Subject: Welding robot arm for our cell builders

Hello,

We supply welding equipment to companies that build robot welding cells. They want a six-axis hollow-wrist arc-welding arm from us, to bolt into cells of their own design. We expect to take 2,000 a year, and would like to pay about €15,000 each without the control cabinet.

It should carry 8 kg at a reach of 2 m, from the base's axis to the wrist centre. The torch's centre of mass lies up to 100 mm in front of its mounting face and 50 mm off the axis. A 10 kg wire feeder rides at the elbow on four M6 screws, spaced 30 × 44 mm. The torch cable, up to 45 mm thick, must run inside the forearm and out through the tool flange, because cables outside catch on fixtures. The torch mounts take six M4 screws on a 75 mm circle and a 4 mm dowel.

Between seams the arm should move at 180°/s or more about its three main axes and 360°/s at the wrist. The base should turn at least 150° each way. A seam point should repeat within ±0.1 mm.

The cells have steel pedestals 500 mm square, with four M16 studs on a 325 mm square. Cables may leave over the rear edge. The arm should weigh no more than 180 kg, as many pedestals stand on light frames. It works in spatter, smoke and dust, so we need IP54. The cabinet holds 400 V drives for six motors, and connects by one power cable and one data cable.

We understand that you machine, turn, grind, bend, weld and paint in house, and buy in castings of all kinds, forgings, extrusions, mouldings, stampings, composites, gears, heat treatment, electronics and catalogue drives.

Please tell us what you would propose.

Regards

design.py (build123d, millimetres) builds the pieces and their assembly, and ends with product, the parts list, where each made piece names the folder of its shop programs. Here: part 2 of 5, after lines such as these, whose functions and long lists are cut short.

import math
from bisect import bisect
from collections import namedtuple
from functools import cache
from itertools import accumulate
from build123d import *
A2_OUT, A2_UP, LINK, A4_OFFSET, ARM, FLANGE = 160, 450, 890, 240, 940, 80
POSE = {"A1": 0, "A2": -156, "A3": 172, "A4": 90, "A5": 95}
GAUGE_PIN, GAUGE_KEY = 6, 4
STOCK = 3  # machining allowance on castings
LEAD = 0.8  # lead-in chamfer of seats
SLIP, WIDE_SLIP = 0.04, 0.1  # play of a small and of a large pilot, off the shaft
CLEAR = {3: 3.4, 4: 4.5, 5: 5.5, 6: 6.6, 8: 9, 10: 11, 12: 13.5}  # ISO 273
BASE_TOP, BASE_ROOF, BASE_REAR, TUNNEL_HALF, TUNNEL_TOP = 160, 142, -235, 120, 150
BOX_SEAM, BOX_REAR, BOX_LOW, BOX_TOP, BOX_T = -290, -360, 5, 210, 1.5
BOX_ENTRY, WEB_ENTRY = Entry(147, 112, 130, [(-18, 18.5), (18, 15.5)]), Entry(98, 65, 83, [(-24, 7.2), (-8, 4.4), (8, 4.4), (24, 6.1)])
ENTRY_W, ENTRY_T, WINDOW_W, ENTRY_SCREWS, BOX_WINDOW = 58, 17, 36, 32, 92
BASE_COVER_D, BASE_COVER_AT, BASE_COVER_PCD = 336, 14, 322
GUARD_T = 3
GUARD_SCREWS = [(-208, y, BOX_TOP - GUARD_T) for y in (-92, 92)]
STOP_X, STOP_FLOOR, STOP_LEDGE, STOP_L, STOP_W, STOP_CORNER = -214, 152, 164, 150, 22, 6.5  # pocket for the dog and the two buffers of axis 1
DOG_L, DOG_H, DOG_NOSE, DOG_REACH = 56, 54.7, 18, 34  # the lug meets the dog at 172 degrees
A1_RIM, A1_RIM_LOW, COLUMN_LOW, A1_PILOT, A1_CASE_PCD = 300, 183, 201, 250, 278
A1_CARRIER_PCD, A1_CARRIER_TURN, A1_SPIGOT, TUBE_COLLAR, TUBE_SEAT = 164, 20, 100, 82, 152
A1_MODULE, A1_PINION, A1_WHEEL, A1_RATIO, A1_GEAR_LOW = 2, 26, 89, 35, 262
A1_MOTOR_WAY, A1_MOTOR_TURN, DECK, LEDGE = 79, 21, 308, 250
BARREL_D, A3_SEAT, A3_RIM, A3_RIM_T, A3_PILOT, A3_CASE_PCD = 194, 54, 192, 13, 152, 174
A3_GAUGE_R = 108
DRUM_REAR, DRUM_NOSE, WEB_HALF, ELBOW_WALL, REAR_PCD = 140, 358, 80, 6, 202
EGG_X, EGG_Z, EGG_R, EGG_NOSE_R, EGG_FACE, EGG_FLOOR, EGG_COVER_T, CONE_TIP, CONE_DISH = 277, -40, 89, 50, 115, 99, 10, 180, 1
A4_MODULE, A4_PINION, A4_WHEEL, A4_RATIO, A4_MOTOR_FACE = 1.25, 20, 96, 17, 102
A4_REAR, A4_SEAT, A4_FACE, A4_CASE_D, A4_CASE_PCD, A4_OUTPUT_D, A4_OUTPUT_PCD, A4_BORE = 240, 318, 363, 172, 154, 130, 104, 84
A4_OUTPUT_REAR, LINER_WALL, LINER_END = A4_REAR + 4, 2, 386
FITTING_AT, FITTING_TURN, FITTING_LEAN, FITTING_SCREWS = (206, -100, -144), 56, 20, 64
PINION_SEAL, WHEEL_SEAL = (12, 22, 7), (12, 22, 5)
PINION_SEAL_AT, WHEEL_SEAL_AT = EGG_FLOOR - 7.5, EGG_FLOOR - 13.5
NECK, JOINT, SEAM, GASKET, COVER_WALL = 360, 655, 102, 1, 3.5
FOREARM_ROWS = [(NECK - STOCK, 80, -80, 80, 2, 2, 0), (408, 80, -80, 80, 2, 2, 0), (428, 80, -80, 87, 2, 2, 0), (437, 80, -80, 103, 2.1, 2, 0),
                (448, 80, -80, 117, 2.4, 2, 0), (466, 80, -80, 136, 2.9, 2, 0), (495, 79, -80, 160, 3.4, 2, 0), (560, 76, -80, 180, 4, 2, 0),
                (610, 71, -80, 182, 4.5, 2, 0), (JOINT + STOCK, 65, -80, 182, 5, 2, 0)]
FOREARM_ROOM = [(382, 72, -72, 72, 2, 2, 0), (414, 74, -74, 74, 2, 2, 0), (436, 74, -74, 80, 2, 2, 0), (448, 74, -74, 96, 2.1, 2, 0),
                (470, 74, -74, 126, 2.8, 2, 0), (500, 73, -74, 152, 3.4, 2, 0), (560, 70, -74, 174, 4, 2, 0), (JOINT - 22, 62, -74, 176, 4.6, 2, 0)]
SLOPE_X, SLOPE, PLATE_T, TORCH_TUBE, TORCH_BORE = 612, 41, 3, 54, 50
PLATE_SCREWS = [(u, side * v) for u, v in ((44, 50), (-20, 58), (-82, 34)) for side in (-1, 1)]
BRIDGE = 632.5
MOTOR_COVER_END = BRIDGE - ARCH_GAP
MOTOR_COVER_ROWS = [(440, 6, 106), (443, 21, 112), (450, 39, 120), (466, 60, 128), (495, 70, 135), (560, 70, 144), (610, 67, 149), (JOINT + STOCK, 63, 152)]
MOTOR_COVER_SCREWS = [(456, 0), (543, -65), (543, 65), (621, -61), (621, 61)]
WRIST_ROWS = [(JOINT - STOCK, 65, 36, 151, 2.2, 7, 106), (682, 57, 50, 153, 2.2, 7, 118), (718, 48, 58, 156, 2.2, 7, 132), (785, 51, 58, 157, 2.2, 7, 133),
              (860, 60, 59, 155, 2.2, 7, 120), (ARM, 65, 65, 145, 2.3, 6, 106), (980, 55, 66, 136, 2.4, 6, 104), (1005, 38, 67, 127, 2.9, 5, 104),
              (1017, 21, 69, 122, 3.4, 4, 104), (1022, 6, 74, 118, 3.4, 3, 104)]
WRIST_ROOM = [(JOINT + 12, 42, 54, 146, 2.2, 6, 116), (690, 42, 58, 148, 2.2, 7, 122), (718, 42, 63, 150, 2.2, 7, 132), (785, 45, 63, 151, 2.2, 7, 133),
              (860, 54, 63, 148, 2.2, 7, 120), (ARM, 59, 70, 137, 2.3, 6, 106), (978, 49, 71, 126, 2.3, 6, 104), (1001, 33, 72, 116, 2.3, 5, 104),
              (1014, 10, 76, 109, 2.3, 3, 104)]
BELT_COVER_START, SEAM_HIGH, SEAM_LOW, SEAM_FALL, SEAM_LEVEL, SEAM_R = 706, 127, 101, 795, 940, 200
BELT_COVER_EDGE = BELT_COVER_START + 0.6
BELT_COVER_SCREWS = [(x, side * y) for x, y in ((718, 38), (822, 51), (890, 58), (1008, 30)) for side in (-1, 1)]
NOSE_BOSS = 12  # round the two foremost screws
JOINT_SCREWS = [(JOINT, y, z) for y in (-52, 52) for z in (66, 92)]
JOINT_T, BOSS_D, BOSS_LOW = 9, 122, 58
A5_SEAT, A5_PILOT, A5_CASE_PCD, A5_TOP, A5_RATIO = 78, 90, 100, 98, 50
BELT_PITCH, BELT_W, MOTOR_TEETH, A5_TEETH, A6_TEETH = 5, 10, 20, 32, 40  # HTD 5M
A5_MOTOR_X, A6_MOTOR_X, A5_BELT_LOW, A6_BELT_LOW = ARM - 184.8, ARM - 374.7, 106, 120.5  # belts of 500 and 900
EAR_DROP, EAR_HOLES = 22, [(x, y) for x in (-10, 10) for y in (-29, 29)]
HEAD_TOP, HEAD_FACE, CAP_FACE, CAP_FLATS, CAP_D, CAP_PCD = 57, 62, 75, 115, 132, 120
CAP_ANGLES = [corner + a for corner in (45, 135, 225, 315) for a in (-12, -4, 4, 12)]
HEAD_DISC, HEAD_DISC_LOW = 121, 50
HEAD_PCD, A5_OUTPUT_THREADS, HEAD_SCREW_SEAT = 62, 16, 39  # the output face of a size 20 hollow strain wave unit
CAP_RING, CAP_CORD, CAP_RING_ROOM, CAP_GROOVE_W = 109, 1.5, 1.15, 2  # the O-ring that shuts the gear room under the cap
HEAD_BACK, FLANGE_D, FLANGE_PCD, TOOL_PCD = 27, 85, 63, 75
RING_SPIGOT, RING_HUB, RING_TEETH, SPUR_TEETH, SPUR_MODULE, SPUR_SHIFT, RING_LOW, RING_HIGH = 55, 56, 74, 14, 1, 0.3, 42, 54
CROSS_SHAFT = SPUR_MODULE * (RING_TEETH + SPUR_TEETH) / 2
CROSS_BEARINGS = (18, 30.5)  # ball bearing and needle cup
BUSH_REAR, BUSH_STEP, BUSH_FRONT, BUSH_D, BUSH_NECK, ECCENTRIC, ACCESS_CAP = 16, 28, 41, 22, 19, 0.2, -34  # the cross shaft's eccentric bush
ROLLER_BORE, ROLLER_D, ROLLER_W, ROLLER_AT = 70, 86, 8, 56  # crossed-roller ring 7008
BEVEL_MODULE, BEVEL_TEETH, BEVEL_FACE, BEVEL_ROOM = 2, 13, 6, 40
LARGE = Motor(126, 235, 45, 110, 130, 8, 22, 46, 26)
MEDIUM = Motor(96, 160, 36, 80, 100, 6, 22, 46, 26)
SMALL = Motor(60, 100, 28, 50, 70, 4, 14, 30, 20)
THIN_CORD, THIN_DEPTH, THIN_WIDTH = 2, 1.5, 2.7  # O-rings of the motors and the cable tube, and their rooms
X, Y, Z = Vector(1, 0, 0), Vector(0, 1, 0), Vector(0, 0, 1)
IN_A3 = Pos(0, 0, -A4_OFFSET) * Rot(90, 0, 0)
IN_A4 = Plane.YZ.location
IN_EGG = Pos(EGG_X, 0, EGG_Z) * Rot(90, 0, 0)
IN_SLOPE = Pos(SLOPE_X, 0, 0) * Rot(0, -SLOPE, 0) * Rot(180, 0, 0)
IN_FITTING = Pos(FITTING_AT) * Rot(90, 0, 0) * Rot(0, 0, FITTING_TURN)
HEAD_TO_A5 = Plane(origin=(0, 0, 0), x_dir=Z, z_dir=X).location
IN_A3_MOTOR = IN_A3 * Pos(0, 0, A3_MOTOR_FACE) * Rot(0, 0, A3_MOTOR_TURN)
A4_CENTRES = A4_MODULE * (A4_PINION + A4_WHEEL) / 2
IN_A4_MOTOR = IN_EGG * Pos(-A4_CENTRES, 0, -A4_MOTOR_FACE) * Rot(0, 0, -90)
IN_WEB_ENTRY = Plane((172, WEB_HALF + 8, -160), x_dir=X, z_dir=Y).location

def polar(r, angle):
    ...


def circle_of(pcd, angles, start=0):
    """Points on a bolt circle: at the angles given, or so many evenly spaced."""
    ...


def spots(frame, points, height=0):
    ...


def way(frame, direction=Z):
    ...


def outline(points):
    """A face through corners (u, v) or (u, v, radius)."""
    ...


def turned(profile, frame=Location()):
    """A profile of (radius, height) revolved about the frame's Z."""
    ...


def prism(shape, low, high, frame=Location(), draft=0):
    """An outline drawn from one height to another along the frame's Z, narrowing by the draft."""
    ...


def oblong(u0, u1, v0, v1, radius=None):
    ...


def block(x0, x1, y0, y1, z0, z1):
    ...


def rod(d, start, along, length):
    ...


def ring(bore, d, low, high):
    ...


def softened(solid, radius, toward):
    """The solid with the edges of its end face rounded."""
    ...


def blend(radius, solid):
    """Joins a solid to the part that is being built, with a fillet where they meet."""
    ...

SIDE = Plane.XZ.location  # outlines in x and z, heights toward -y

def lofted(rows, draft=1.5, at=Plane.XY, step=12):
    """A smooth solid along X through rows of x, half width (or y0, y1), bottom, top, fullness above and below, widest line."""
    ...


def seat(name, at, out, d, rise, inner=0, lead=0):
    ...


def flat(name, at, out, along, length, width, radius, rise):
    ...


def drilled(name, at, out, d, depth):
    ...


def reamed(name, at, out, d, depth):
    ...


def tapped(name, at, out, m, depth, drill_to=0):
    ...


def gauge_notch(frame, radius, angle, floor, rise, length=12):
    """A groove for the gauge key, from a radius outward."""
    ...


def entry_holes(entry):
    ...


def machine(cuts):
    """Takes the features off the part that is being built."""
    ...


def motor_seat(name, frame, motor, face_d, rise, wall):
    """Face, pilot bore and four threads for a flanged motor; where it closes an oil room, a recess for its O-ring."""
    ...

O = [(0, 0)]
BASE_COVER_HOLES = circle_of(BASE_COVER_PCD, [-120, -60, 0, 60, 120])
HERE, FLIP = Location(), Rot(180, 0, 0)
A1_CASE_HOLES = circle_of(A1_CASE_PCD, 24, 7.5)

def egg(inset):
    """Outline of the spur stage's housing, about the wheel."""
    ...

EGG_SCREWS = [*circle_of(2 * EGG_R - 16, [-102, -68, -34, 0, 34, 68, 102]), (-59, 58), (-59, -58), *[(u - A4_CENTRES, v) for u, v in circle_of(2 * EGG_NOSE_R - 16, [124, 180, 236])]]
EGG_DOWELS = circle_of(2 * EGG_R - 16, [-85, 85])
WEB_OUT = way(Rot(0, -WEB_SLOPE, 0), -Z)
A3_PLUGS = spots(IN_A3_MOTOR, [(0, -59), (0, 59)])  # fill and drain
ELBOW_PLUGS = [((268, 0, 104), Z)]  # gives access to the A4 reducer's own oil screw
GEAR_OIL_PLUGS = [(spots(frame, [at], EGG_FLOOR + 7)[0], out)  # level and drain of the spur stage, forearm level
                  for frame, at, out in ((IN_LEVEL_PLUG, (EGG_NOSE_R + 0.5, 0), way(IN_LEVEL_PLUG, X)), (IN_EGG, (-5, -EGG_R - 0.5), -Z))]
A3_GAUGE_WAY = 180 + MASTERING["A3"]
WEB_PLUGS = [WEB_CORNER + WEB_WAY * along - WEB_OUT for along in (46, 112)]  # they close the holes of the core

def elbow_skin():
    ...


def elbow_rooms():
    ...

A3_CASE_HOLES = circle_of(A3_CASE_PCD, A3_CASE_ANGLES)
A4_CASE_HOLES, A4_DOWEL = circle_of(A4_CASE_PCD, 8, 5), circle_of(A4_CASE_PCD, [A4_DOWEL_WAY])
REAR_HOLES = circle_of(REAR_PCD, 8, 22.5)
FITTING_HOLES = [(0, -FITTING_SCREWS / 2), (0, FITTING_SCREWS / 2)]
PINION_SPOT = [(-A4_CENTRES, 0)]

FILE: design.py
def elbow_cuts():
    return [seat("A3 face", spots(IN_A3, O, A3_SEAT), -Y, 198, STOCK, 136),
            seat("A3 pilot", spots(IN_A3, O, 25), -Y, A3_PILOT, A3_SEAT - 25, 136, LEAD),
            tapped("A3 screws", spots(IN_A3, A3_CASE_HOLES, A3_SEAT), -Y, 8, 19.5, 22),
            reamed("gauge hole", spots(IN_A3, [polar(A3_GAUGE_R, A3_GAUGE_WAY)], A3_SEAT - 2), -Y, GAUGE_PIN, 21),
            flat("gear cover face", spots(IN_EGG, [(-17, 0)], EGG_FACE), -Y, X, 228, 192, 45, 6),
            seat("wheel bearing", spots(IN_EGG, O, EGG_FLOOR - 8), -Y, 28, 8, 0, LEAD),
            seat("wheel shaft seal", spots(IN_EGG, O, WHEEL_SEAL_AT), -Y, WHEEL_SEAL[1], EGG_FLOOR - 8 - WHEEL_SEAL_AT, 0, 0.5),
            seat("pinion seal", spots(IN_EGG, PINION_SPOT, PINION_SEAL_AT), -Y, PINION_SEAL[1], EGG_FLOOR - PINION_SEAL_AT, 0, 0.5),
            seat("shaft ways", spots(IN_EGG, O + PINION_SPOT, 80), -Y, 15, 12),
            *[tapped("gear oil plugs", [at], out, 8, 12, 20) for at, out in GEAR_OIL_PLUGS],
            tapped("gear cover screws", spots(IN_EGG, EGG_SCREWS, EGG_FACE), -Y, 5, 12),
            reamed("gear cover dowels", spots(IN_EGG, EGG_DOWELS, EGG_FACE), -Y, 5, 10),
            flat("fitting face", [FITTING_AT], -Y, way(IN_FITTING, Y), 90, 54, 11, 18),
            tapped("fitting screws", spots(IN_FITTING, FITTING_HOLES), -Y, 6, 14),
            *motor_seat("A3 motor", IN_A3_MOTOR, MEDIUM, 142, STOCK, 21),
            tapped("A3 plugs", A3_PLUGS, Y, 14, 23.5, 26),
            seat("A4 motor way", spots(IN_A4_MOTOR, O, 26), Y, 44, 45),
            *motor_seat("A4 motor", IN_A4_MOTOR, SMALL, 100, 18, 5),
            flat("entry face", [IN_WEB_ENTRY.position], Y, X, WEB_ENTRY.length + 16, ENTRY_W + 16, 11, 2),
            tapped("entry screws", spots(IN_WEB_ENTRY, entry_holes(WEB_ENTRY)), Y, 5, 15),
            seat("rear face", [(DRUM_REAR, 0, 0)], -X, 222, STOCK + 12, 150),
            tapped("rear cover screws", spots(IN_A4, REAR_HOLES, DRUM_REAR), -X, 5, 16),
            seat("A4 pilot", [(A4_SEAT, 0, 0)], -X, A4_CASE_D, 12, 126),
            tapped("A4 screws", spots(IN_A4, A4_CASE_HOLES, A4_SEAT), -X, 6, 14),
            reamed("A4 dowel", spots(IN_A4, A4_DOWEL, A4_SEAT), -X, 5, 10),
            gauge_notch(IN_A4, 78.5, 90 - POSE["A4"], DRUM_NOSE - 4, 4),
            seat("nose", [(DRUM_NOSE, 0, 0)], X, 167, STOCK, 126),
            seat("nose seal", [(DRUM_NOSE - 10, 0, 0)], X, 150, 10, 126, LEAD),
            flat("feeder pad", [(45, 10, -137)], Z, X, 90, 84, 11, 3),
            tapped("feeder threads", [(x, y, -137) for x in (42, 72) for y in (-12, 32)], Z, 6, 8, 10),
            flat("holder pad", [(171, 0, 111)], Z, Y, 60, 54, 11, 3),
            seat("web plug seats", WEB_PLUGS, WEB_OUT, 22, 2),
            tapped("web plugs", WEB_PLUGS, WEB_OUT, 14, 13, 15),
            tapped("holder threads", [(171, y, 111) for y in (-12, 12)], Z, 6, 9),
            *[c for at, out in ELBOW_PLUGS for c in (seat("plug seat", [at], out, 22, 6), tapped("plug", [at], out, 14, 13, 16))]]


def make_elbow_housing():
    with BuildPart() as part:
        add(elbow_skin())
        add(elbow_rooms(), mode=Mode.SUBTRACT)
        machine(elbow_cuts())
    return part.part


@cache
def gear_cover_skin():
    """Z counts from the joint face."""
    tip = CONE_TIP - EGG_FACE
    with BuildPart() as skin:
        add(softened(prism(egg(0), -2, EGG_COVER_T, draft=3), 2, Z))
        blend(2.5, turned([(0, 5), (68, 5), (66, EGG_COVER_T + 4, 3), (42, EGG_COVER_T + 7, 8), (29, tip, 3), (25, tip), (23, tip - CONE_DISH), (0, tip - CONE_DISH)]))
        add(softened(prism(oblong(-A4_CENTRES - 18, -30, -18, 18, 17), 5, EGG_COVER_T + 3, draft=10), 2, Z))
        add(turned([(0, -3), (63, -3), (62, 7, 3), (35, 10, 6), (27, tip - 24, 3), (11, tip - 22), (10, tip - 8, 2), (0, tip - 8)]), mode=Mode.SUBTRACT)
        add(turned([(0, -2), (15.5, -2), (16, EGG_COVER_T), (0, EGG_COVER_T)], Pos(PINION_SPOT[0])))  # boss for the pinion's bearing
    return skin.solid()


CONE_BEARING = CONE_TIP - 20  # inner face of the wheel shaft's outer bearing


def gear_cover_cuts():
    return [flat("joint face", [(-17, 0, 0)], -Z, X, 250, 216, 42, 2),
            seat("wheel bearing", [(0, 0, CONE_BEARING + 8.3 - EGG_FACE)], -Z, 28, 10.9, 0, 0.5),  # 0.3 of end float
            seat("pinion bearing", spots(HERE, PINION_SPOT, 6), -Z, 19, 6, 0, 0.5),
            seat("pinion relief", spots(HERE, PINION_SPOT, 7.5), -Z, 16, 1.5),
            drilled("screws", spots(HERE, EGG_SCREWS), -Z, CLEAR[5], EGG_COVER_T + 1),
            reamed("dowels", spots(HERE, EGG_DOWELS), -Z, 5, EGG_COVER_T + 1),
            seat("screw seats", spots(HERE, EGG_SCREWS, EGG_COVER_T - 0.5), Z, 11, 1)]


def make_gear_cover():
    with BuildPart() as part:
        add(gear_cover_skin())
        machine(gear_cover_cuts())
    return part.part


# ================================================================ Forearm
def crown_rows(inset=0):
    return [(x + inset * (x < 460), w - inset, SEAM - 20, top - inset, 2.1, 2.1, SEAM - 2) for x, w, top in MOTOR_COVER_ROWS]


def under_slope(height):
    return IN_SLOPE * block(-200, 200, -120, 120, height, 200)


@cache
def forearm_skin():
    with BuildPart() as skin:
        add(lofted(FOREARM_ROWS, draft=0, step=9))
        add(block(400, 700, -100, 100, SEAM + 2, 200), mode=Mode.SUBTRACT)
        add(lofted(crown_rows()) & block(BRIDGE, JOINT + 2, -100, 100, SEAM, 200))  # bridge between the covers
        add(under_slope(2), mode=Mode.SUBTRACT)
    return skin.solid()


HATCH = [(466, -30, 12), (490, -54, 20), (585, -54, 20), (626, -38, 8), (626, 38, 8), (585, 54, 20), (490, 54, 20), (466, 30, 12)]
A6_LEDGE, A5_LEDGE = A6_BELT_LOW - 2 - EAR_DROP, A5_BELT_LOW - 2 - EAR_DROP


@cache
def forearm_room():
    with BuildPart() as room:
        add(lofted(FOREARM_ROOM, draft=0))
        add([block(400, 700, -100, 100, SEAM - 14, 200), under_slope(-13)], mode=Mode.SUBTRACT)
        add(prism(HATCH, SEAM - 30, SEAM + 10))
        add(rod(A4_BORE + 4, (NECK - 10, 0, 0), X, 40))
        add(prism(oblong(-40, 40, 56, 136, 14), 610, JOINT + 10, IN_A4))
        add(prism([(-72, -24, 15), (-20, -48, 30), (46, -36, 15), (46, 36, 15), (-20, 48, 30), (-72, 24, 15)], -17, 10, IN_SLOPE))
        add(rod(TORCH_TUBE + 4, (560, 0, 0), X, 100) - under_slope(8))
        add([block(A6_MOTOR_X - 18, A6_MOTOR_X + 18, min(s * 23, s * 90), max(s * 23, s * 90), A6_LEDGE - 12, A6_LEDGE + 2) for s in (-1, 1)], mode=Mode.SUBTRACT)
    return room.solid()


A4_OUTPUT_HOLES = circle_of(A4_OUTPUT_PCD, 12, 15)


def forearm_cuts():
    out = way(IN_SLOPE)
    return [seat("neck face", [(NECK, 0, 0)], -X, 170, STOCK, 80),
            seat("neck pilot", [(A4_FACE, 0, 0)], -X, A4_OUTPUT_D, A4_FACE - NECK, 80, LEAD),
            tapped("neck screws", spots(IN_A4, A4_OUTPUT_HOLES, A4_FACE), -X, 6, 13, 15),
            gauge_notch(IN_A4 * FLIP, 77, 90, -NECK - 4, 4),
            flat("cover face", [(BRIDGE - 105, 0, SEAM)], Z, X, 210, 190, 11, 2),
            tapped("cover screws", spots(HERE, MOTOR_COVER_SCREWS, SEAM), Z, 4, 10),
            flat("motor ledges", [(A6_MOTOR_X, 0, A6_LEDGE)], Z, Y, 80, 56, 7, 2),
            tapped("motor screws", spots(Pos(A6_MOTOR_X, 0), EAR_HOLES, A6_LEDGE), Z, 4, 8.5, 10),
            flat("wrist face", [(JOINT, 0, 95)], X, Y, 170, 160, 26, STOCK),
            tapped("wrist screws", JOINT_SCREWS, X, 8, 17, 19.5),
            reamed("wrist dowels", JOINT_DOWELS, X, 5, 10),
            flat("slope", spots(IN_SLOPE, [(-32, 0)]), out, way(IN_SLOPE, X), 220, 190, 26, 2),
            tapped("plate screws", spots(IN_SLOPE, PLATE_SCREWS), out, 4, 8, 9.5)]


JOINT_DOWELS = [(JOINT, y, 110) for y in (-50, 50)]


def make_forearm():
    with BuildPart() as part:
        add(forearm_skin())
        add(forearm_room(), mode=Mode.SUBTRACT)
        machine(forearm_cuts())
    return part.part


@cache
def motor_cover_skin():
    return lofted(crown_rows()) & block(400, MOTOR_COVER_END, -100, 100, SEAM + GASKET - 1.5, 200)


@cache
def motor_cover_room():
    bosses = [turned([(0, SEAM - 30), (6, SEAM - 30), (10, 160), (0, 160)], Pos(p)) for p in MOTOR_COVER_SCREWS]
    return lofted(crown_rows(COVER_WALL + 0.5)).cut(*bosses)


def motor_cover_cuts():
    low = SEAM + GASKET
    return [flat("joint face", [(536, 0, low)], -Z, X, 240, 190, 42, 1.5),
            drilled("screws", spots(HERE, MOTOR_COVER_SCREWS, low), -Z, CLEAR[4], 6),
            seat("screw recesses", spots(HERE, MOTOR_COVER_SCREWS, low + 3), Z, 10, 34)]


@cache
def make_motor_cover():
    with BuildPart() as part:
        add(motor_cover_skin())
        add(motor_cover_room(), mode=Mode.SUBTRACT)
        machine(motor_cover_cuts())
    return part.part


# ================================================================ Wrist beam
def seam_height(x):
    return SEAM_HIGH + (SEAM_LOW - SEAM_HIGH) * min(max((x - SEAM_FALL) / (SEAM_LEVEL - SEAM_FALL), 0), 1)


def over_seam(lift, start=BELT_COVER_START, end=1100, half=150, top=220):
    """All that lies above the belt cover's seam."""
    return prism([(start, SEAM_HIGH + lift), (SEAM_FALL, SEAM_HIGH + lift, SEAM_R), (SEAM_LEVEL, SEAM_LOW + lift, SEAM_R), (end, SEAM_LOW + lift), (end, top), (start, top)], -half, half, SIDE)


@cache
def wrist_loft():
    return lofted(WRIST_ROWS)


def nose_bosses(low, high, taper):
    return [turned([(0, low), (NOSE_BOSS / 2 - max(taper, 0), low), (NOSE_BOSS / 2 + min(taper, 0), high), (0, high)], Pos(p) * Rot(0, 0, 180)) for p in BELT_COVER_SCREWS[-2:]]


def wrist_scallops():
    """The flutes that the joint's screws lie in."""
    run_out = prism(both_sides([(JOINT + 46, 44), (JOINT + 82, 51)]), 0, 200)
    return [prism(oblong(min(y - s * 7.5, s * 90), max(y - s * 7.5, s * 90), z - 7.5, z + 7.5, 7.4), JOINT + JOINT_T, JOINT + 80, IN_A4) - run_out for _, y, z in JOINT_SCREWS for s in [math.copysign(1, y)]]


@cache
def wrist_skin():
    with BuildPart() as skin:
        add(wrist_loft())
        add(over_seam(0), mode=Mode.SUBTRACT)
        blend(4, turned([(0, BOSS_LOW - 2), (BOSS_D / 2 - 0.5, BOSS_LOW - 2), (BOSS_D / 2 + 0.5, 90), (0, 90)], Pos(ARM, 0)))
        add(nose_bosses(SEAM_LOW - 22, SEAM_LOW, 3))
    return skin.solid()


@cache
def wrist_room():
    with BuildPart() as room:
        add(lofted(WRIST_ROOM))
        add(prism(oblong(-38, 38, 58, 134, 14), JOINT - 10, JOINT + 20, IN_A4))
        add(rod(BOSS_D + 6, (ARM, 0, 50), Z, A5_SEAT + 2 - 50), mode=Mode.SUBTRACT)
        add(rod(A5_PILOT - 5, (ARM, 0, BOSS_LOW - 10), Z, 45))
        add([block(A5_MOTOR_X - 18, A5_MOTOR_X + 18, min(s * 23, s * 90), max(s * 23, s * 90), 50, A5_LEDGE + 2) for s in (-1, 1)], mode=Mode.SUBTRACT)
        add([prism(oblong(-6, 30, -6, 6, 5.9), seam_height(x) - 18, 170, Pos(x, y) * Rot(0, 0, math.copysign(90 if x < ARM else 35, y))) for x, y in BELT_COVER_SCREWS], mode=Mode.SUBTRACT)
    return room.solids().sort_by(SortBy.VOLUME)[-1]


A5_CASE_HOLES = circle_of(A5_CASE_PCD, 8, 22.5)
WRIST_PLUG = (738, -45, 84)


def wrist_cuts():
    return [flat("joint face", [(JOINT, 0, 94)], -X, Y, 170, 160, 26, STOCK),
            drilled("joint screws", JOINT_SCREWS, -X, CLEAR[8], JOINT_T + 1),
            reamed("joint dowels", JOINT_DOWELS, -X, 5, 10),
            seat("boss face", [(ARM, 0, BOSS_LOW)], -Z, BOSS_D + 12, 2, 76),
            gauge_notch(Pos(ARM, 0) * FLIP, 49, -90, -BOSS_LOW - 3, 3, 16),
            seat("reducer face", [(ARM, 0, A5_SEAT)], Z, 112, 12, 76),
            seat("reducer pilot", [(ARM, 0, BOSS_LOW - 3)], Z, A5_PILOT, A5_SEAT - BOSS_LOW + 3, 76, LEAD),
            tapped("reducer screws", spots(Pos(ARM, 0), A5_CASE_HOLES, A5_SEAT), Z, 4, 10),
            flat("motor ledges", [(A5_MOTOR_X, 0, A5_LEDGE)], Z, Y, 76, 56, 9, 2),
            tapped("motor screws", spots(Pos(A5_MOTOR_X, 0), EAR_HOLES, A5_LEDGE), Z, 4, 9),
            tapped("cover screws", [(x, y, seam_height(x)) for x, y in BELT_COVER_SCREWS], Z, 4, 11),
            seat("plug seat", [WRIST_PLUG], -Y, 17, 6),
            tapped("plug", [WRIST_PLUG], -Y, 8, 9, 11)]


def make_wrist_beam():
    with BuildPart() as part:
        add(wrist_skin())
        add([wrist_room(), *wrist_scallops()], mode=Mode.SUBTRACT)
        machine(wrist_cuts())
    return part.part


@cache
def belt_cover_skin():
    dome = wrist_loft() & over_seam(GASKET) & prism(oblong(BELT_COVER_EDGE, WRIST_ROWS[-1][0] - 0.1, -100, 100), SEAM_LOW - 1, 200, draft=1)
    return dome.fuse(*nose_bosses(SEAM_LOW + GASKET, SEAM_LOW + GASKET + 4, -0.2))


@cache
def belt_cover_room():
    rows = [(x - COVER_WALL * (x > 1000), w - COVER_WALL - 0.5, low, top - COVER_WALL, *rest) for x, w, low, top, *rest in WRIST_ROWS[:-1]]
    bosses = [turned([(0, 40), (5, 40), (10, 170), (0, 170)], Pos(p)) for p in BELT_COVER_SCREWS]
    return (lofted(rows) & prism(oblong(JOINT, rows[-1][0] - 0.1, -100, 100), SEAM_LOW - 1, 200, draft=3)).cut(*bosses)


def belt_cover_cuts():
    floors = [(x, y, round(seam_height(x)) + GASKET + 3) for x, y in BELT_COVER_SCREWS]
    return [seat("screw recesses", floors, Z, 10, 28), drilled("screws", floors, Z, CLEAR[4], 6)]


def make_belt_cover():
    with BuildPart() as part:
        add(belt_cover_skin())
        add(belt_cover_room(), mode=Mode.SUBTRACT)
        machine(belt_cover_cuts())
    return part.part


# ================================================================ Tilting head
@cache
def head_skin():
    with BuildPart() as skin:
        add(turned([(0, HEAD_BACK), (55, HEAD_BACK, 8), (56, 46, 4), (CAP_D / 2 - 1, 51, 3), (CAP_D / 2 - 1, HEAD_FACE + 2), (0, HEAD_FACE + 2)]))
        add(block(-70, 70, -57, 57, 0, 70), mode=Mode.INTERSECT)
        add(turned([(0, 25.5), (24, 26, 10), (45, 33, 10), (48, HEAD_DISC_LOW - 2, 2), (HEAD_DISC / 2, HEAD_DISC_LOW, 2), (HEAD_DISC / 2, HEAD_TOP + 4), (0, HEAD_TOP + 4)], HEAD_TO_A5))
        add(prism([(-56, -62), (HEAD_TOP + 1, -62), (HEAD_TOP + 2, 0), (HEAD_TOP + 1, 62), (-56, 62), (-57.5, 0)], -70, 70), mode=Mode.INTERSECT)
    return skin.solid()


def head_room():
    return turned([(0, HEAD_BACK - 10), (26, HEAD_BACK - 10), (26, 42), (38, 42), (39, HEAD_FACE + 10), (0, HEAD_FACE + 10)])


CAP_HOLES = circle_of(CAP_PCD, CAP_ANGLES)
A5_OUTPUT_HOLES = circle_of(HEAD_PCD, A5_OUTPUT_THREADS, 180 / A5_OUTPUT_THREADS)
HEAD_HOLES = [p for p in A5_OUTPUT_HOLES if p[0] < HEAD_BACK - 6 and abs(p[1]) > BUSH_D / 2]  # the ten that lie behind the barrel and beside the bush's way in
IN_BUSH = Pos(CROSS_SHAFT, -ECCENTRIC, 0)
BUSH_SCREW_ANGLE = 120
BUSH_SCREW_OUT = Vector(polar(1, BUSH_SCREW_ANGLE))
BUSH_SCREW_TIP = IN_BUSH.position + BUSH_SCREW_OUT * (BUSH_D / 2) + Z * (BUSH_STEP - 3.7)
BUSH_SCREW_AT = BUSH_SCREW_TIP + BUSH_SCREW_OUT * 14  # floor of the spot face that its drill starts on
GREASE_ANGLE = 235
GREASE_OUT = Vector(polar(1, GREASE_ANGLE))
GREASE_AT = GREASE_OUT * 55 + Z * 43


def head_cuts():
    return [seat("front face", [(0, 0, HEAD_FACE)], Z, CAP_D + 10, 2, 70),
            seat("bearing seat", [(0, 0, ROLLER_AT)], Z, ROLLER_D - TIGHT, HEAD_FACE - ROLLER_AT, 70, 0.5),
            seat("gear room", [(0, 0, 40)], Z, 81, ROLLER_AT - 40, 46),
            seat("seal seat", [(0, 0, HEAD_BACK + 3)], Z, RING_HUB + 9, 37 - HEAD_BACK, 46, 0.5),
            seat("hub way", [(0, 0, HEAD_BACK - 1)], Z, RING_HUB + 1, 4, 46),
            seat("pinion room", spots(IN_BUSH, O, BUSH_FRONT - 2), Z, BUSH_NECK + 0.5, HEAD_FACE - BUSH_FRONT + 2),
            seat("bush neck", spots(IN_BUSH, O, BUSH_FRONT - 1), -Z, BUSH_NECK, BUSH_FRONT - 1 - BUSH_STEP),
            seat("bush seat", spots(IN_BUSH, O, BUSH_STEP), -Z, BUSH_D, BUSH_STEP + HEAD_DISC / 2),
            flat("top face", [(HEAD_TOP, 0, 6)], X, Y, 150, 160, 26, 4),
            seat("bevel room", [(29, 0, 0)], X, BEVEL_ROOM, HEAD_TOP - 29, 0, 0.5),
            gauge_notch(HEAD_TO_A5, 49, 90, HEAD_TOP - 3, 3, 16),
            seat("bush screw spot face", [BUSH_SCREW_AT], BUSH_SCREW_OUT, 5, 8),
            tapped("bush screw", [BUSH_SCREW_AT], BUSH_SCREW_OUT, 4, 15.5, 17),
            tapped("cap screws", spots(HERE, CAP_HOLES, HEAD_FACE), Z, 3, 7),
            seat("reducer screw recesses", spots(HEAD_TO_A5, HEAD_HOLES, HEAD_SCREW_SEAT), -X, 6.5, HEAD_SCREW_SEAT - HEAD_BACK),
            drilled("reducer screws", spots(HEAD_TO_A5, HEAD_HOLES, HEAD_TOP), X, CLEAR[3], HEAD_TOP - HEAD_SCREW_SEAT + 1),
            seat("grease nipple seat", [GREASE_AT], GREASE_OUT, 10, 7),
            tapped("grease nipple", [GREASE_AT], GREASE_OUT, 5, 10, 19)]


def make_head():
    with BuildPart() as part:
        add(head_skin())
        add(head_room(), mode=Mode.SUBTRACT)
        machine(head_cuts())
    return part.part


# ================================================================ Gears, shafts and pulleys
# Play off each gear, in modules. The spur gears' flanks are ground after hardening; shims and an eccentric bush set the two pairs of axis 6 to about 4 minutes of arc at the flange.
BACKLASH, A6_BACKLASH, MITRE_BACKLASH = 0.02, 0.015, 0.008
PRESSURE = math.radians(20)


def gap_flank(module, teeth, shift, low, high, backlash):
    """Radius and half angle of an involute tooth gap, from root to tip."""
    base = module * teeth / 2 * math.cos(PRESSURE)
    involute = lambda angle: math.tan(angle) - angle
    half = (math.pi / 2 + backlash - 2 * shift * math.tan(PRESSURE)) / teeth - involute(PRESSURE)
    start = max(low, base)
    return [(r, math.degrees(half + involute(math.acos(base / r)))) for r in (start + (high - start) * (k / 4) ** 1.5 for k in range(5))]


def tooth_gap(module, teeth, shift, backlash, dedendum=1.25):
    root, over = module * (teeth / 2 + shift - dedendum), module * (teeth / 2 + shift + 1.1)
    flank = gap_flank(module, teeth, shift, root, over, backlash)
    with BuildSketch() as gap:
        with BuildLine():
            for side in (1, -1):
                Spline(*[polar(r, side * a) for r, a in flank])
            foot = [polar(*flank[0])] if flank[0][0] > root else []
            floor = [*foot, polar(root, flank[0][1])]
            Polyline(*floor, *[(x, -y) for x, y in floor[::-1]])
            Polyline(polar(*flank[-1]), (over + module / 2, 0), polar(over, -flank[-1][1]))
        make_face()
    return gap.face()


def cut_teeth(module, teeth, low, high, shift=0, backlash=BACKLASH):
    """Spur teeth on the part that is being built; a tooth lies on +X."""
    gap = prism(tooth_gap(module, teeth, shift, backlash), low, high)
    add([Rot(0, 0, 360 * (k + 0.5) / teeth) * gap for k in range(teeth)], mode=Mode.SUBTRACT, clean=False)


def spline_points(d, play=0):
    """Splines after DIN 5480, 22 x 1.25 x 16, with straight flanks"""
    return [polar(r + play, 22.5 * k + a) for k in range(16) for r, a in ((d / 2 - 1.25, -8.5), (d / 2, -3), (d / 2, 3), (d / 2 - 1.25, 8.5))]


def blank(bore, d, low, high, edge=0.5):
    """A ring's profile with its four edges broken."""
    a, b = bore / 2, d / 2
    return [(a, low + edge), (a + edge, low), (b - edge, low), (b, low + edge), (b, high - edge), (b - edge, high), (a + edge, high), (a, high - edge)]


def stepped(steps, start, edge=0.5):
    """A shaft's profile from (diameter, end) steps, with a chamfer at each end; a third number is the length of a ramp to the next step."""
    points = [(0, start), (steps[0][0] / 2 - edge, start), (steps[0][0] / 2, start + edge)]
    for (d, end, *ramp), (after, *_) in zip(steps, steps[1:]):
        points += [(d / 2, end), (after / 2, end + sum(ramp))]
    d, end = steps[-1]
    return points + [(d / 2, end - edge), (d / 2 - edge, end), (0, end)]

def keyseat(d, width, length, at, out=X):
    """For a parallel key, DIN 6885 A."""
    return flat("keyseat", [out * (d / 2 - 0.6 * width) + Z * at], out, Z, length, width, width / 2 - 0.01, width)


def keyway_to(d, width):
    return d / 2 + 0.4 * width + 0.2


def cut_keyway(d, width, turn=0):
    add(Rot(0, 0, turn) * block(0, keyway_to(d, width), -width / 2, width / 2, -1, 30), mode=Mode.SUBTRACT)


PRESS, TIGHT, CLAMP_GAP = 0.03, 0.01, 0.2  # how tight a gear and a bearing (m5) sit, and the gap that stays where screws clamp a bearing's ring
KEY_L, MOTOR_KEY, SLEEVE_FLOAT = 10, 5, 0.6
A1_GEAR_W, A1_INPUT_HOLES = 16, circle_of(98, 6)
CENTRE_GEAR = [*blank(84, A1_MODULE * (A1_WHEEL + 2), 0, A1_GEAR_W)[:6], (78, A1_GEAR_W), (76, 9), (42.5, 9), (42, 8.5)]
END_WASHER_T = 6  # it bridges the pinion's bore under the end screw's full preload
A1_PINION_BLANK = blank(LARGE.shaft - 2, A1_MODULE * (A1_PINION + 2), 0, 22.5)
A1_PINION_SPLINE = spline_points(LARGE.shaft, 0.06)  # a sliding fit, so that the end screw draws the pinion home to the shaft's shoulder
SPLINE_L, DRIVE_SHAFT_D, WHEEL_KEY, PINION_KEY = 22, 10, 4, 3
SLEEVE = blank(LARGE.shaft - 2.6, 32, 0, 2 * SPLINE_L - SLEEVE_FLOAT)
A4_WHEEL_BLANK = blank(14, A4_MODULE * (A4_WHEEL + 2), 0, 12)
A4_PINION_W, PINION_HUB, PINION_HUB_L = 14, 12.6, 2  # the hub is the shoulder of the pinion's bearing
A4_PINION_BLANK = [*blank(DRIVE_SHAFT_D, A4_MODULE * (A4_PINION + 2), 0, A4_PINION_W, 0.3)[:6], (PINION_HUB / 2, A4_PINION_W), *ring(DRIVE_SHAFT_D, PINION_HUB, 0, A4_PINION_W + PINION_HUB_L)[2:]]
A4_GEAR_LOW = EGG_FLOOR + 2
LIP_RAMP = 3.5  # each shaft enters its seal with an end that is thinner than the lip, and lifts it on a ramp
QUILL_D, QUILL_END, QUILL_RAMP_AT = 11, 54, 76  # the wheel shaft's plain end, clamped in the A4 reducer's input
WHEEL_SHAFT = stepped([(QUILL_D - TIGHT, QUILL_RAMP_AT, LIP_RAMP), (WHEEL_SEAL[0] + TIGHT, EGG_FLOOR), (14 + PRESS, A4_GEAR_LOW + 12), (20, A4_GEAR_LOW + 18), (16, CONE_BEARING), (12 + TIGHT, CONE_BEARING + 8)], QUILL_END)
WHEEL_KEY_AT = A4_GEAR_LOW + 5.5
DRIVE_SHAFT_FROM, DRIVE_SHAFT_TO = SMALL.reach + 1 - A4_MOTOR_FACE, EGG_FACE + 6
DRIVE_SHAFT_KEYS = (A4_GEAR_LOW + 6, DRIVE_SHAFT_FROM + 9)
DRIVE_SHAFT = stepped([(DRIVE_SHAFT_D - TIGHT, DRIVE_SHAFT_FROM + 21, LIP_RAMP), (PINION_SEAL[0], A4_GEAR_LOW - 1), (DRIVE_SHAFT_D + PRESS, EGG_FACE - 1, 1), (DRIVE_SHAFT_D + TIGHT, DRIVE_SHAFT_TO)], DRIVE_SHAFT_FROM)


def centre_gear_cuts():
    return [drilled("screws", spots(HERE, A1_INPUT_HOLES), -Z, CLEAR[6], 10)]


def make_a1_centre_gear():
    with BuildPart() as part:
        add(turned(CENTRE_GEAR))
        machine(centre_gear_cuts())
        cut_teeth(A1_MODULE, A1_WHEEL, -1, A1_GEAR_W + 1)
    return part.part


def make_a1_pinion():
    with BuildPart() as part:
        add(turned(A1_PINION_BLANK))
        add(prism(A1_PINION_SPLINE, -1, 24), mode=Mode.SUBTRACT)
        cut_teeth(A1_MODULE, A1_PINION, -1, 24)
    return part.part


def make_spline_sleeve():
    with BuildPart() as part:
        add(turned(SLEEVE))
        add(prism(spline_points(LARGE.shaft), -1, 2 * SPLINE_L + 1), mode=Mode.SUBTRACT)
    return part.part


def make_a4_wheel():
    with BuildPart() as part:
        add(turned(A4_WHEEL_BLANK))
        cut_keyway(14, WHEEL_KEY)
        machine(a4_wheel_cuts())
        cut_teeth(A4_MODULE, A4_WHEEL, -1, 15)
    return part.part


def a4_wheel_cuts():
    return [drilled("lightening holes", spots(HERE, circle_of(68, 6, 30)), -Z, 24, 13)]


def make_a4_pinion():
    with BuildPart() as part:
        add(turned(A4_PINION_BLANK))
        cut_keyway(DRIVE_SHAFT_D, PINION_KEY)
        cut_teeth(A4_MODULE, A4_PINION, -1, A4_PINION_W + 1)
    return part.part


def wheel_shaft_cuts():
    return [keyseat(14, WHEEL_KEY, KEY_L, WHEEL_KEY_AT)]


def make_a4_wheel_shaft():
    with BuildPart() as part:
        add(turned(WHEEL_SHAFT, Rot(0, 0, 180)))
        machine(wheel_shaft_cuts())
    return part.part


def drive_shaft_cuts():
    return [keyseat(DRIVE_SHAFT_D, PINION_KEY, KEY_L, at) for at in DRIVE_SHAFT_KEYS]


def make_a4_drive_shaft():
    """The track of its lip seal is hardened and ground, after DIN 3760"""
    with BuildPart() as part:
        add(turned(DRIVE_SHAFT, Rot(0, 0, 180)))
        machine(drive_shaft_cuts())
    return part.part


# ---- Mitre gears: the apex is the origin, the hub lies toward +Z
BEVEL_R = BEVEL_MODULE * BEVEL_TEETH / 2
BEVEL_CONE = BEVEL_R * math.sqrt(2)
BEVEL_TOE = 1 - BEVEL_FACE / BEVEL_CONE
BEVEL_ADDENDUM, BEVEL_DEDENDUM = 0.8, 1.15  # stub teeth, which an end mill can cut


def on_heel(height, share=1):
    """The point of the back cone that lies so many modules above the pitch cone."""
    step = height * BEVEL_MODULE / math.sqrt(2)
    return round((BEVEL_R + step) * share, 2), round((BEVEL_R - step) * share, 2)


BEVEL_NOSE, BEVEL_ROOT = on_heel(BEVEL_ADDENDUM, BEVEL_TOE), on_heel(-BEVEL_DEDENDUM)
BEVEL_RIM = [BEVEL_NOSE, on_heel(BEVEL_ADDENDUM), on_heel(-1.6)]
MITRE_BORE, MITRE_FLATS, MITRE_HUB, SHIM = 10, 8, 16, 0.5  # the shims are picked to put the two apexes together
MITRE_BACK = CROSS_BEARINGS[0] - SHIM
MITRE_GEAR = [(MITRE_FLATS / 2 - 0.1, BEVEL_NOSE[1]), *BEVEL_RIM, (MITRE_HUB / 2 + 0.6, BEVEL_RIM[-1][1]), (MITRE_HUB / 2, BEVEL_RIM[-1][1] + 0.6), (MITRE_HUB / 2, MITRE_BACK), (MITRE_FLATS / 2 - 0.1, MITRE_BACK)]
LOCK_BORE, LOCK_D, LOCK_L, A6_HUB_L = 10, 20, 13, 2  # the keyless locking bushes of three pulleys
MITRE_END = A6_BELT_LOW + BELT_W + 0.5 + A6_HUB_L - CROSS_SHAFT
MITRE_SHAFT = [(0, BEVEL_NOSE[1]), *MITRE_GEAR[1:-1], (5 + TIGHT / 2, MITRE_BACK), (5 + TIGHT / 2, CROSS_BEARINGS[0] + 6),
               (5 - SLIP / 4, CROSS_BEARINGS[0] + 7), (5 - SLIP / 4, MITRE_END - 0.5), (4.5, MITRE_END), (0, MITRE_END)]
CARRIER_SEAT, CARRIER_TOP = CROSS_SHAFT + CROSS_BEARINGS[0], CROSS_SHAFT + CROSS_BEARINGS[0] + 8
BEARING_CARRIER = [(17, HEAD_TOP - 2), *stepped([(BEVEL_ROOM - SLIP / 2, CARRIER_TOP)], HEAD_TOP - 2, 0.4)[1:-1],
                   (9, CARRIER_TOP), (9, CARRIER_SEAT + 6), (11, CARRIER_SEAT + 6), (11, CARRIER_SEAT), (11.5, CARRIER_SEAT - 0.5), (17, CARRIER_SEAT - 0.5)]


def bevel_gap():
    """One tooth gap on +X: the involute of the back cone, drawn toward the apex."""
    heel = Plane(origin=(0, 0, 2 * BEVEL_R), x_dir=(1, 0, -1), z_dir=(1, 0, 1)) * tooth_gap(BEVEL_MODULE, BEVEL_TEETH * math.sqrt(2), 0, MITRE_BACKLASH, BEVEL_DEDENDUM).outer_wire()
    return Solid.make_loft([heel.transform_geometry(Matrix([[s, 0, 0, 0], [0, s, 0, 0], [0, 0, s, 0]])) for s in (0.5, 1.1)], ruled=True)


def cut_bevel_teeth():
    add([Rot(0, 0, 360 * (k + 0.5) / BEVEL_TEETH) * bevel_gap() for k in range(BEVEL_TEETH)], mode=Mode.SUBTRACT, clean=False)


def mitre_bore():
    """A round bore with two flats."""
    with BuildSketch() as sketch:
        Circle((MITRE_BORE + 2 * TIGHT) / 2)
        Rectangle(MITRE_FLATS, 2 * MITRE_BORE, mode=Mode.INTERSECT)
    return sketch.face()


def make_a6_mitre_gear():
    with BuildPart() as part:
        add(turned(MITRE_GEAR))
        extrude(mitre_bore(), MITRE_BACK, mode=Mode.SUBTRACT)
        cut_bevel_teeth()
    return part.part


def make_bearing_carrier():
    """Slides into the A5 reducer's output, up to the shoulder that takes the mitre's thrust; it centres the head and holds the mitre shaft's bearing"""
    with BuildPart() as part:
        add(turned(BEARING_CARRIER))
    return part.part


def make_a6_mitre_shaft():
    with BuildPart() as part:
        add(turned(MITRE_SHAFT))
        cut_bevel_teeth()
    return part.part


PINION_END, SHAFT_FLATS = BEVEL_NOSE[1] + 0.5, MITRE_FLATS - 0.03  # the flats are ground, and the end screw clamps the gear on them
PINION_SHAFT = stepped([(MITRE_BORE + TIGHT, CROSS_BEARINGS[0] + 5), (12, RING_LOW - 0.5), (SPUR_MODULE * (SPUR_TEETH + 2 + 2 * SPUR_SHIFT), RING_HIGH + 0.5)], PINION_END)
ECCENTRIC_BUSH = [(7.5, BUSH_REAR), *stepped([(BUSH_D - SLIP / 2, BUSH_STEP), (BUSH_NECK - SLIP / 2, BUSH_FRONT)], BUSH_REAR, 0.3)[1:-1], (7.5, BUSH_FRONT)]
RING_TIP = SPUR_MODULE * (RING_TEETH / 2 + 1 - SPUR_SHIFT)
RING_GEAR = [(TORCH_BORE / 2, HEAD_BACK + 2), (TORCH_BORE / 2 + 1, HEAD_BACK + 1), (RING_HUB / 2 - 0.5, HEAD_BACK + 1), (RING_HUB / 2, HEAD_BACK + 2), (RING_HUB / 2, RING_LOW), (RING_TIP, RING_LOW),
             (RING_TIP, RING_HIGH), (37.2, ROLLER_AT), (RING_SPIGOT / 2 + 0.5, ROLLER_AT), (RING_SPIGOT / 2, ROLLER_AT - 0.5), (RING_SPIGOT / 2, ROLLER_AT - 3.5), (TORCH_BORE / 2, ROLLER_AT - 3.5)]
FLANGE_HOLES = circle_of(FLANGE_PCD, 6, 30)


def pinion_shaft_cuts():
    return [*[flat("flat", [side * SHAFT_FLATS / 2 + Z * (MITRE_BACK - 6.8)], side, Y, 22, 14, 5.5, 1) for side in (X, -X)], tapped("end screw", [(0, 0, PINION_END)], -Z, 4, 10)]


def make_a6_pinion_shaft():
    with BuildPart() as part:
        add(turned(PINION_SHAFT))
        machine(pinion_shaft_cuts())
        cut_teeth(SPUR_MODULE, SPUR_TEETH, RING_LOW - 1, RING_HIGH + 1, SPUR_SHIFT, A6_BACKLASH)
    return part.part


def eccentric_bush_cuts():
    return [seat("ball bearing", [(0, ECCENTRIC, CROSS_BEARINGS[0] + 5)], -Z, 19 - TIGHT, CROSS_BEARINGS[0] + 5 - BUSH_REAR, 0, 0.3),
            seat("needle cup", [(0, ECCENTRIC, BUSH_FRONT + 0.5)], -Z, 16 - PRESS, BUSH_FRONT - CROSS_BEARINGS[0] - 4.5, 0, 0.3),
            flat("spanner slots", [(0, 0, BUSH_REAR + 1.5)], -Z, X, 30, 4, 1.6, 1.5)]


def make_eccentric_bush():
    """Carries the cross shaft; its step takes the mitre's thrust, and turning it sets the spur mesh"""
    with BuildPart() as part:
        add(turned(ECCENTRIC_BUSH))
        machine(eccentric_bush_cuts())
    return part.part


def ring_gear_cuts():
    return [tapped("flange screws", spots(HERE, FLANGE_HOLES, ROLLER_AT), Z, 3, 8)]


def make_a6_ring_gear():
    """Its threads are plugged for the case hardening, and stay soft"""
    with BuildPart() as part:
        add(turned(RING_GEAR))
        machine(ring_gear_cuts())
        cut_teeth(SPUR_MODULE, RING_TEETH, RING_LOW - 1, ROLLER_AT + 1, -SPUR_SHIFT, A6_BACKLASH)
    return part.part


# ---- Pulleys for HTD 5M belts; each has one rim, and those of a pair face each other
CORD, GROOVE_D, GROOVE_DEPTH, PULLEY_W, RIM_T = 0.57, 3.2, 2.2, BELT_W + 1, 1.5


def pulley_r(teeth):
    return round(teeth * BELT_PITCH / math.tau - CORD, 2)


def pulley_outside(teeth):
    r = pulley_r(teeth)
    return [(r, 0), (r, PULLEY_W), (r + 2, PULLEY_W), (r + 2, PULLEY_W + RIM_T)]


PULLEY_TOP = PULLEY_W + RIM_T
MOTOR_PULLEY = [(LOCK_D / 2, 0.4), (LOCK_D / 2 + 0.4, 0), *pulley_outside(MOTOR_TEETH), (LOCK_D / 2 + 0.4, PULLEY_TOP), (LOCK_D / 2, PULLEY_TOP - 0.4)]
A6_PULLEY = [*blank(LOCK_D, LOCK_D + 12, -A6_HUB_L, 0, 0.4)[:4], (LOCK_D / 2 + 6, 0), *pulley_outside(A6_TEETH), (6.3, PULLEY_TOP), (6.3, PULLEY_TOP + 0.5), (5.3, PULLEY_TOP + 0.5),
             (LOCK_BORE / 2, PULLEY_TOP + 0.2), (LOCK_BORE / 2, LOCK_L - A6_HUB_L), (LOCK_D / 2, LOCK_L - A6_HUB_L)]
A5_PULLEY = [(8, 1.5), (17, 1.5), (17, 0.4), (17.4, 0), *pulley_outside(A5_TEETH), (9.9, PULLEY_TOP), (9.5, PULLEY_TOP - 0.4), (9.5, PULLEY_TOP - 5), (8, PULLEY_TOP - 5)]
A5_PULLEY_LOW, A5_INPUT_HOLES = A5_BELT_LOW - 0.5, circle_of(28, 4)


def cut_grooves(teeth):
    with BuildSketch() as grooves:
        with PolarLocations(pulley_r(teeth) - GROOVE_DEPTH + 3, teeth):
            SlotOverall(6, GROOVE_D)
    extrude(grooves.sketch, PULLEY_W, mode=Mode.SUBTRACT)


def make_motor_pulley():
    with BuildPart() as part:
        add(turned(MOTOR_PULLEY))
        cut_grooves(MOTOR_TEETH)
    return part.part


def make_a6_pulley():
    with BuildPart() as part:
        add(turned(A6_PULLEY))
        cut_grooves(A6_TEETH)
    return part.part


def a5_pulley_cuts():
    floors = spots(HERE, A5_INPUT_HOLES, PULLEY_TOP - 3.5)
    return [seat("screw recesses", floors, Z, 6, 3.5), drilled("screws", floors, Z, CLEAR[3], 8)]


def make_a5_pulley():
    with BuildPart() as part:
        add(turned(A5_PULLEY))
        cut_grooves(A5_TEETH)
        machine(a5_pulley_cuts())
    return part.part


# ================================================================ Tool flange and its cap
ROLLER_CLAMP = ROLLER_AT + ROLLER_W
TOOL_FLANGE = [(TORCH_BORE / 2, ROLLER_AT - 3), (RING_SPIGOT / 2 - 0.5, ROLLER_AT - 3), ((RING_SPIGOT - TIGHT) / 2, ROLLER_AT - 2.5), ((RING_SPIGOT - TIGHT) / 2, ROLLER_AT + CLAMP_GAP),
               (ROLLER_BORE / 2 - 0.5, ROLLER_AT + CLAMP_GAP), ((ROLLER_BORE + TIGHT) / 2, ROLLER_AT + 0.7), ((ROLLER_BORE + TIGHT) / 2, ROLLER_CLAMP), (37.5, ROLLER_CLAMP), (37.5, 67), (FLANGE_D / 2 - 0.5, 67), (FLANGE_D / 2, 68),
               (FLANGE_D / 2, FLANGE - 1), (FLANGE_D / 2 - 1, FLANGE), (TORCH_BORE / 2 + 2.5, FLANGE), (TORCH_BORE / 2, FLANGE - 5)]


def tool_flange_cuts():
    floors = spots(HERE, FLANGE_HOLES, FLANGE - 10)
    return [seat("screw recesses", floors, Z, 6, 10), drilled("screws", floors, Z, CLEAR[3], 15),
            gauge_notch(HERE, 40, 90 - 180 / RING_TEETH, FLANGE - 3, 3),
            tapped("tool threads", spots(HERE, circle_of(TOOL_PCD, 6), FLANGE), Z, 4, 7),
            reamed("tool dowel", spots(HERE, circle_of(TOOL_PCD, [15]), FLANGE), Z, 4, 6)]


def make_tool_flange():
    with BuildPart() as part:
        add(turned(TOOL_FLANGE))
        machine(tool_flange_cuts())
    return part.part


CAP_SEAL = (FLANGE_D, 95, 6)
BEARING_CAP = [(40.5, ROLLER_CLAMP), (ROLLER_D / 2, ROLLER_CLAMP), (ROLLER_D / 2, HEAD_FACE + 0.7), (ROLLER_D / 2 + 0.5, HEAD_FACE + CLAMP_GAP), (CAP_D / 2, HEAD_FACE + CLAMP_GAP), (CAP_D / 2, CAP_FACE - 1),
               (CAP_D / 2 - 1, CAP_FACE), (48, CAP_FACE), (47.5, CAP_FACE - 0.5), (47.5, CAP_FACE - 6.5), (44, CAP_FACE - 6.5), (44, 66), (40.5, 66)]
CAP_GROOVE = ring(CAP_RING + CAP_CORD - CAP_GROOVE_W, CAP_RING + CAP_CORD + CAP_GROOVE_W, HEAD_FACE, HEAD_FACE + CAP_RING_ROOM)


def bearing_cap_cuts():
    floors = spots(HERE, CAP_HOLES, CAP_FACE - 3)
    return [seat("screw recesses", floors, Z, 6, 3), drilled("screws", floors, Z, CLEAR[3], 11), gauge_notch(HERE, 50, 90, CAP_FACE - 1.5, 1.5)]


def make_bearing_cap():
    with BuildPart() as part:
        add(turned(BEARING_CAP))
        add(turned(CAP_GROOVE), mode=Mode.SUBTRACT)
        Box(CAP_FLATS, CAP_FLATS, 4 * FLANGE, mode=Mode.INTERSECT)
        machine(bearing_cap_cuts())
    return part.part


# ================================================================ Tubes
CABLE_TUBE = [(32, TUBE_SEAT + 2), (34, TUBE_SEAT), (TUBE_COLLAR / 2 - 0.6, TUBE_SEAT), (TUBE_COLLAR / 2 - 0.03, TUBE_SEAT + 0.5), (TUBE_COLLAR / 2 - 0.03, TUBE_SEAT + 3.8), (36, TUBE_SEAT + 3.8),
              (36, DECK - 2.5), (35, DECK - 0.5), (33.5, DECK - 0.5), (32, DECK - 2.5)]
TUBE_GROOVE = ring(73 - 2 * THIN_DEPTH, 74, 170, 170 + THIN_WIDTH)
TUBE_REAR = DRUM_REAR - 14
LINER_R, LINER_REAR, LINER_BEAD, LINER_FLARE = A4_BORE / 2 - 0.15, A4_OUTPUT_REAR - LINER_WALL, 0.55, 0.7  # its bore flares to both ends, and two barbs snap out behind the reducer's face
BARB_W = 8  # the barbs are narrow, so that the liner gives by going oval; pinching its end frees them
LINER_MOUTH, LINER_WAIST = LINER_R - LINER_WALL + LINER_FLARE, (LINER_R - LINER_WALL, (LINER_REAR + LINER_END) / 2)
CABLE_LINER = [(LINER_MOUTH, LINER_REAR + 2), (LINER_MOUTH + 1, LINER_REAR), (LINER_R + 3, LINER_REAR), (LINER_R + 3, A4_OUTPUT_REAR), (LINER_R, A4_OUTPUT_REAR),
               (LINER_R, LINER_END), (LINER_MOUTH + 0.4, LINER_END), (LINER_MOUTH, LINER_END - 2), LINER_WAIST]
LINER_BARB = [(LINER_R, A4_FACE + 0.3), (LINER_R + LINER_BEAD, A4_FACE + 0.3), (LINER_R + LINER_BEAD, A4_FACE + 1), (LINER_R, A4_FACE + 4)]


def make_cable_tube():
    with BuildPart() as part:
        add(turned(CABLE_TUBE))
        add(turned(TUBE_GROOVE), mode=Mode.SUBTRACT)
    return part.part


def make_cable_liner():
    """Keeps the wrist's cables off the A4 reducer's bore and the forearm's cast neck."""
    with BuildPart() as part:
        add(turned(LINER_BARB, Rot(0, 0, 90)))
        Box(2 * A4_BORE, BARB_W, 2 * LINER_END, mode=Mode.INTERSECT)
        add(turned(CABLE_LINER))
    return part.part


def make_torch_tube():
    with BuildPart() as part:
        with BuildSketch(Plane.YZ.offset(TUBE_REAR)):
            Circle(TORCH_TUBE / 2)
            Circle(TORCH_BORE / 2, mode=Mode.SUBTRACT)
        extrude(amount=JOINT - TUBE_REAR)
        add(under_slope(PLATE_T), mode=Mode.SUBTRACT)
    return part.part


# ================================================================ Sheet and plate
def both_sides(half):
    return [*half, *[(p[0], -p[1], *p[2:]) for p in half[::-1]]]


def pierce(points, d):
    add([Pos(p) * Face(Wire.make_circle(d / 2)) for p in points], mode=Mode.SUBTRACT)


def torch_plate_flat():
    with BuildSketch() as sketch:
        add(outline(both_sides([(-106, 22, 12), (-80, 47, 40), (-20, 67, 80), (52, 60, 8)])))
        shift, r = PLATE_T / math.tan(math.radians(SLOPE)), (TORCH_TUBE + SLIP) / 2
        with BuildLine():  # the slanted tube's way
            ends = [EllipticalCenterArc((x, 0), r / math.sin(math.radians(SLOPE)), r, start_angle=a, arc_size=180) for x, a in ((shift, -90), (0, 90))]
            Line(ends[0] @ 1, ends[1] @ 0)
            Line(ends[1] @ 1, ends[0] @ 0)
        make_face(mode=Mode.SUBTRACT)
        pierce(PLATE_SCREWS, CLEAR[4])
    return sketch.face()


def make_torch_plate():
    with BuildPart() as part:
        extrude(torch_plate_flat(), PLATE_T, Z)
    return part.part


def guard_flat():
    with BuildSketch() as sketch:
        add(outline(both_sides([(BASE_REAR + 0.5, 117), (-205, 117, 30), (-128, 86)])))
        Circle(A1_RIM / 2 + 6, mode=Mode.SUBTRACT)
        pierce([p[:2] for p in GUARD_SCREWS], CLEAR[6])
    return sketch.face()


def make_base_guard():
    with BuildPart() as part:
        extrude(guard_flat(), GUARD_T, Z)
    return part.part


def make_base_cover():
    """Shuts the base once the cables are laid; water that comes down the tube leaves in its middle"""
    with BuildPart() as part:
        with BuildSketch():
            Circle(BASE_COVER_D / 2)
            pierce(BASE_COVER_HOLES, CLEAR[5])
            pierce(O, 10)
        extrude(amount=BOX_T)
    return part.part


DOG_BLOCK = (0.2 - STOP_W / 2, DOG_REACH, -DOG_L / 2, DOG_L / 2, 0, DOG_H)


def dog_cuts():
    front = STOP_W / 2 - 0.2
    return [flat("flanks", [(front + 17, side * (DOG_NOSE / 2 + 14), STOP_LEDGE + 2 - STOP_FLOOR) for side in (-1, 1)], Z, X, 34, 28, 8.5, DOG_H - STOP_LEDGE - 2 + STOP_FLOOR),
            flat("step over the ledge", [(front, 0, STOP_LEDGE - 9 - STOP_FLOOR)], X, Y, DOG_L + 26, 24, 11, DOG_REACH - front)]


def make_stop_dog():
    """Slides in the base's pocket between two buffers"""
    with BuildPart() as part:
        add(block(*DOG_BLOCK))
        machine(dog_cuts())
    return part.part


LUG_T, LUG_SEAT = 15, 8
LUG_HOLES = [p for p in A1_CASE_HOLES if p[0] > 125]


def lug_flat():
    with BuildSketch() as sketch:
        Circle(A1_RIM / 2 + 2)
        add(outline([(0, 0), polar(300, -29), polar(300, 29)]), mode=Mode.INTERSECT)
        add(outline(both_sides([(135, 44), (162, 16, 12), (200, 16, 3)])))
        Circle(127, mode=Mode.SUBTRACT)
    return sketch.face()


def lug_cuts():
    return [seat("screw recesses", spots(HERE, LUG_HOLES, LUG_SEAT), -Z, 18, LUG_SEAT), drilled("screws", spots(HERE, LUG_HOLES, LUG_SEAT), -Z, CLEAR[10], 8)]


def make_stop_lug():
    with BuildPart() as part:
        extrude(lug_flat(), LUG_T, Z)
        machine(lug_cuts())
    return part.part


REAR_COVER_T, BUSH_SEAT, BUSH_FLANGE, BUSH_HOLES = 5, 65, 6.5, circle_of(78, 3, 90)
BUSH_R = TORCH_TUBE / 2 + 0.2
TUBE_BUSH = [(TORCH_BORE / 2, -13), (TORCH_BORE / 2 + 1, -14), (31, -14), (32, -13), (32, -BUSH_FLANGE), (44.5, -BUSH_FLANGE), (45, 0.5 - BUSH_FLANGE), (45, 0), (BUSH_SEAT / 2 - 0.1, 0),
             (BUSH_SEAT / 2 - 0.1, REAR_COVER_T - 0.5), (BUSH_SEAT / 2 - 0.6, REAR_COVER_T), (BUSH_R + 2, REAR_COVER_T), (BUSH_R, 2), (BUSH_R, -10), (TORCH_BORE / 2, -10)]


def tube_bush_cuts():
    return [drilled("screws", spots(HERE, BUSH_HOLES), Z, CLEAR[4], BUSH_FLANGE + 1)]


def make_tube_bush():
    """Carries the torch tube's rear end, and leads the torch hose over its edge"""
    with BuildPart() as part:
        add(turned(TUBE_BUSH))
        machine(tube_bush_cuts())
    return part.part


def rear_cover_flat():
    with BuildSketch() as sketch:
        Circle(108)
        pierce(O, BUSH_SEAT - 2)
        pierce(REAR_HOLES, CLEAR[5])
    return sketch.face()


def rear_cover_cuts():
    return [seat("bush seat", [(0, 0, -0.5)], Z, BUSH_SEAT, REAR_COVER_T + 0.5, 50, 0.4), tapped("bush screws", spots(HERE, BUSH_HOLES), -Z, 4, REAR_COVER_T + 2)]


def make_rear_cover():
    with BuildPart() as part:
        extrude(rear_cover_flat(), REAR_COVER_T, Z)
        machine(rear_cover_cuts())
    return part.part
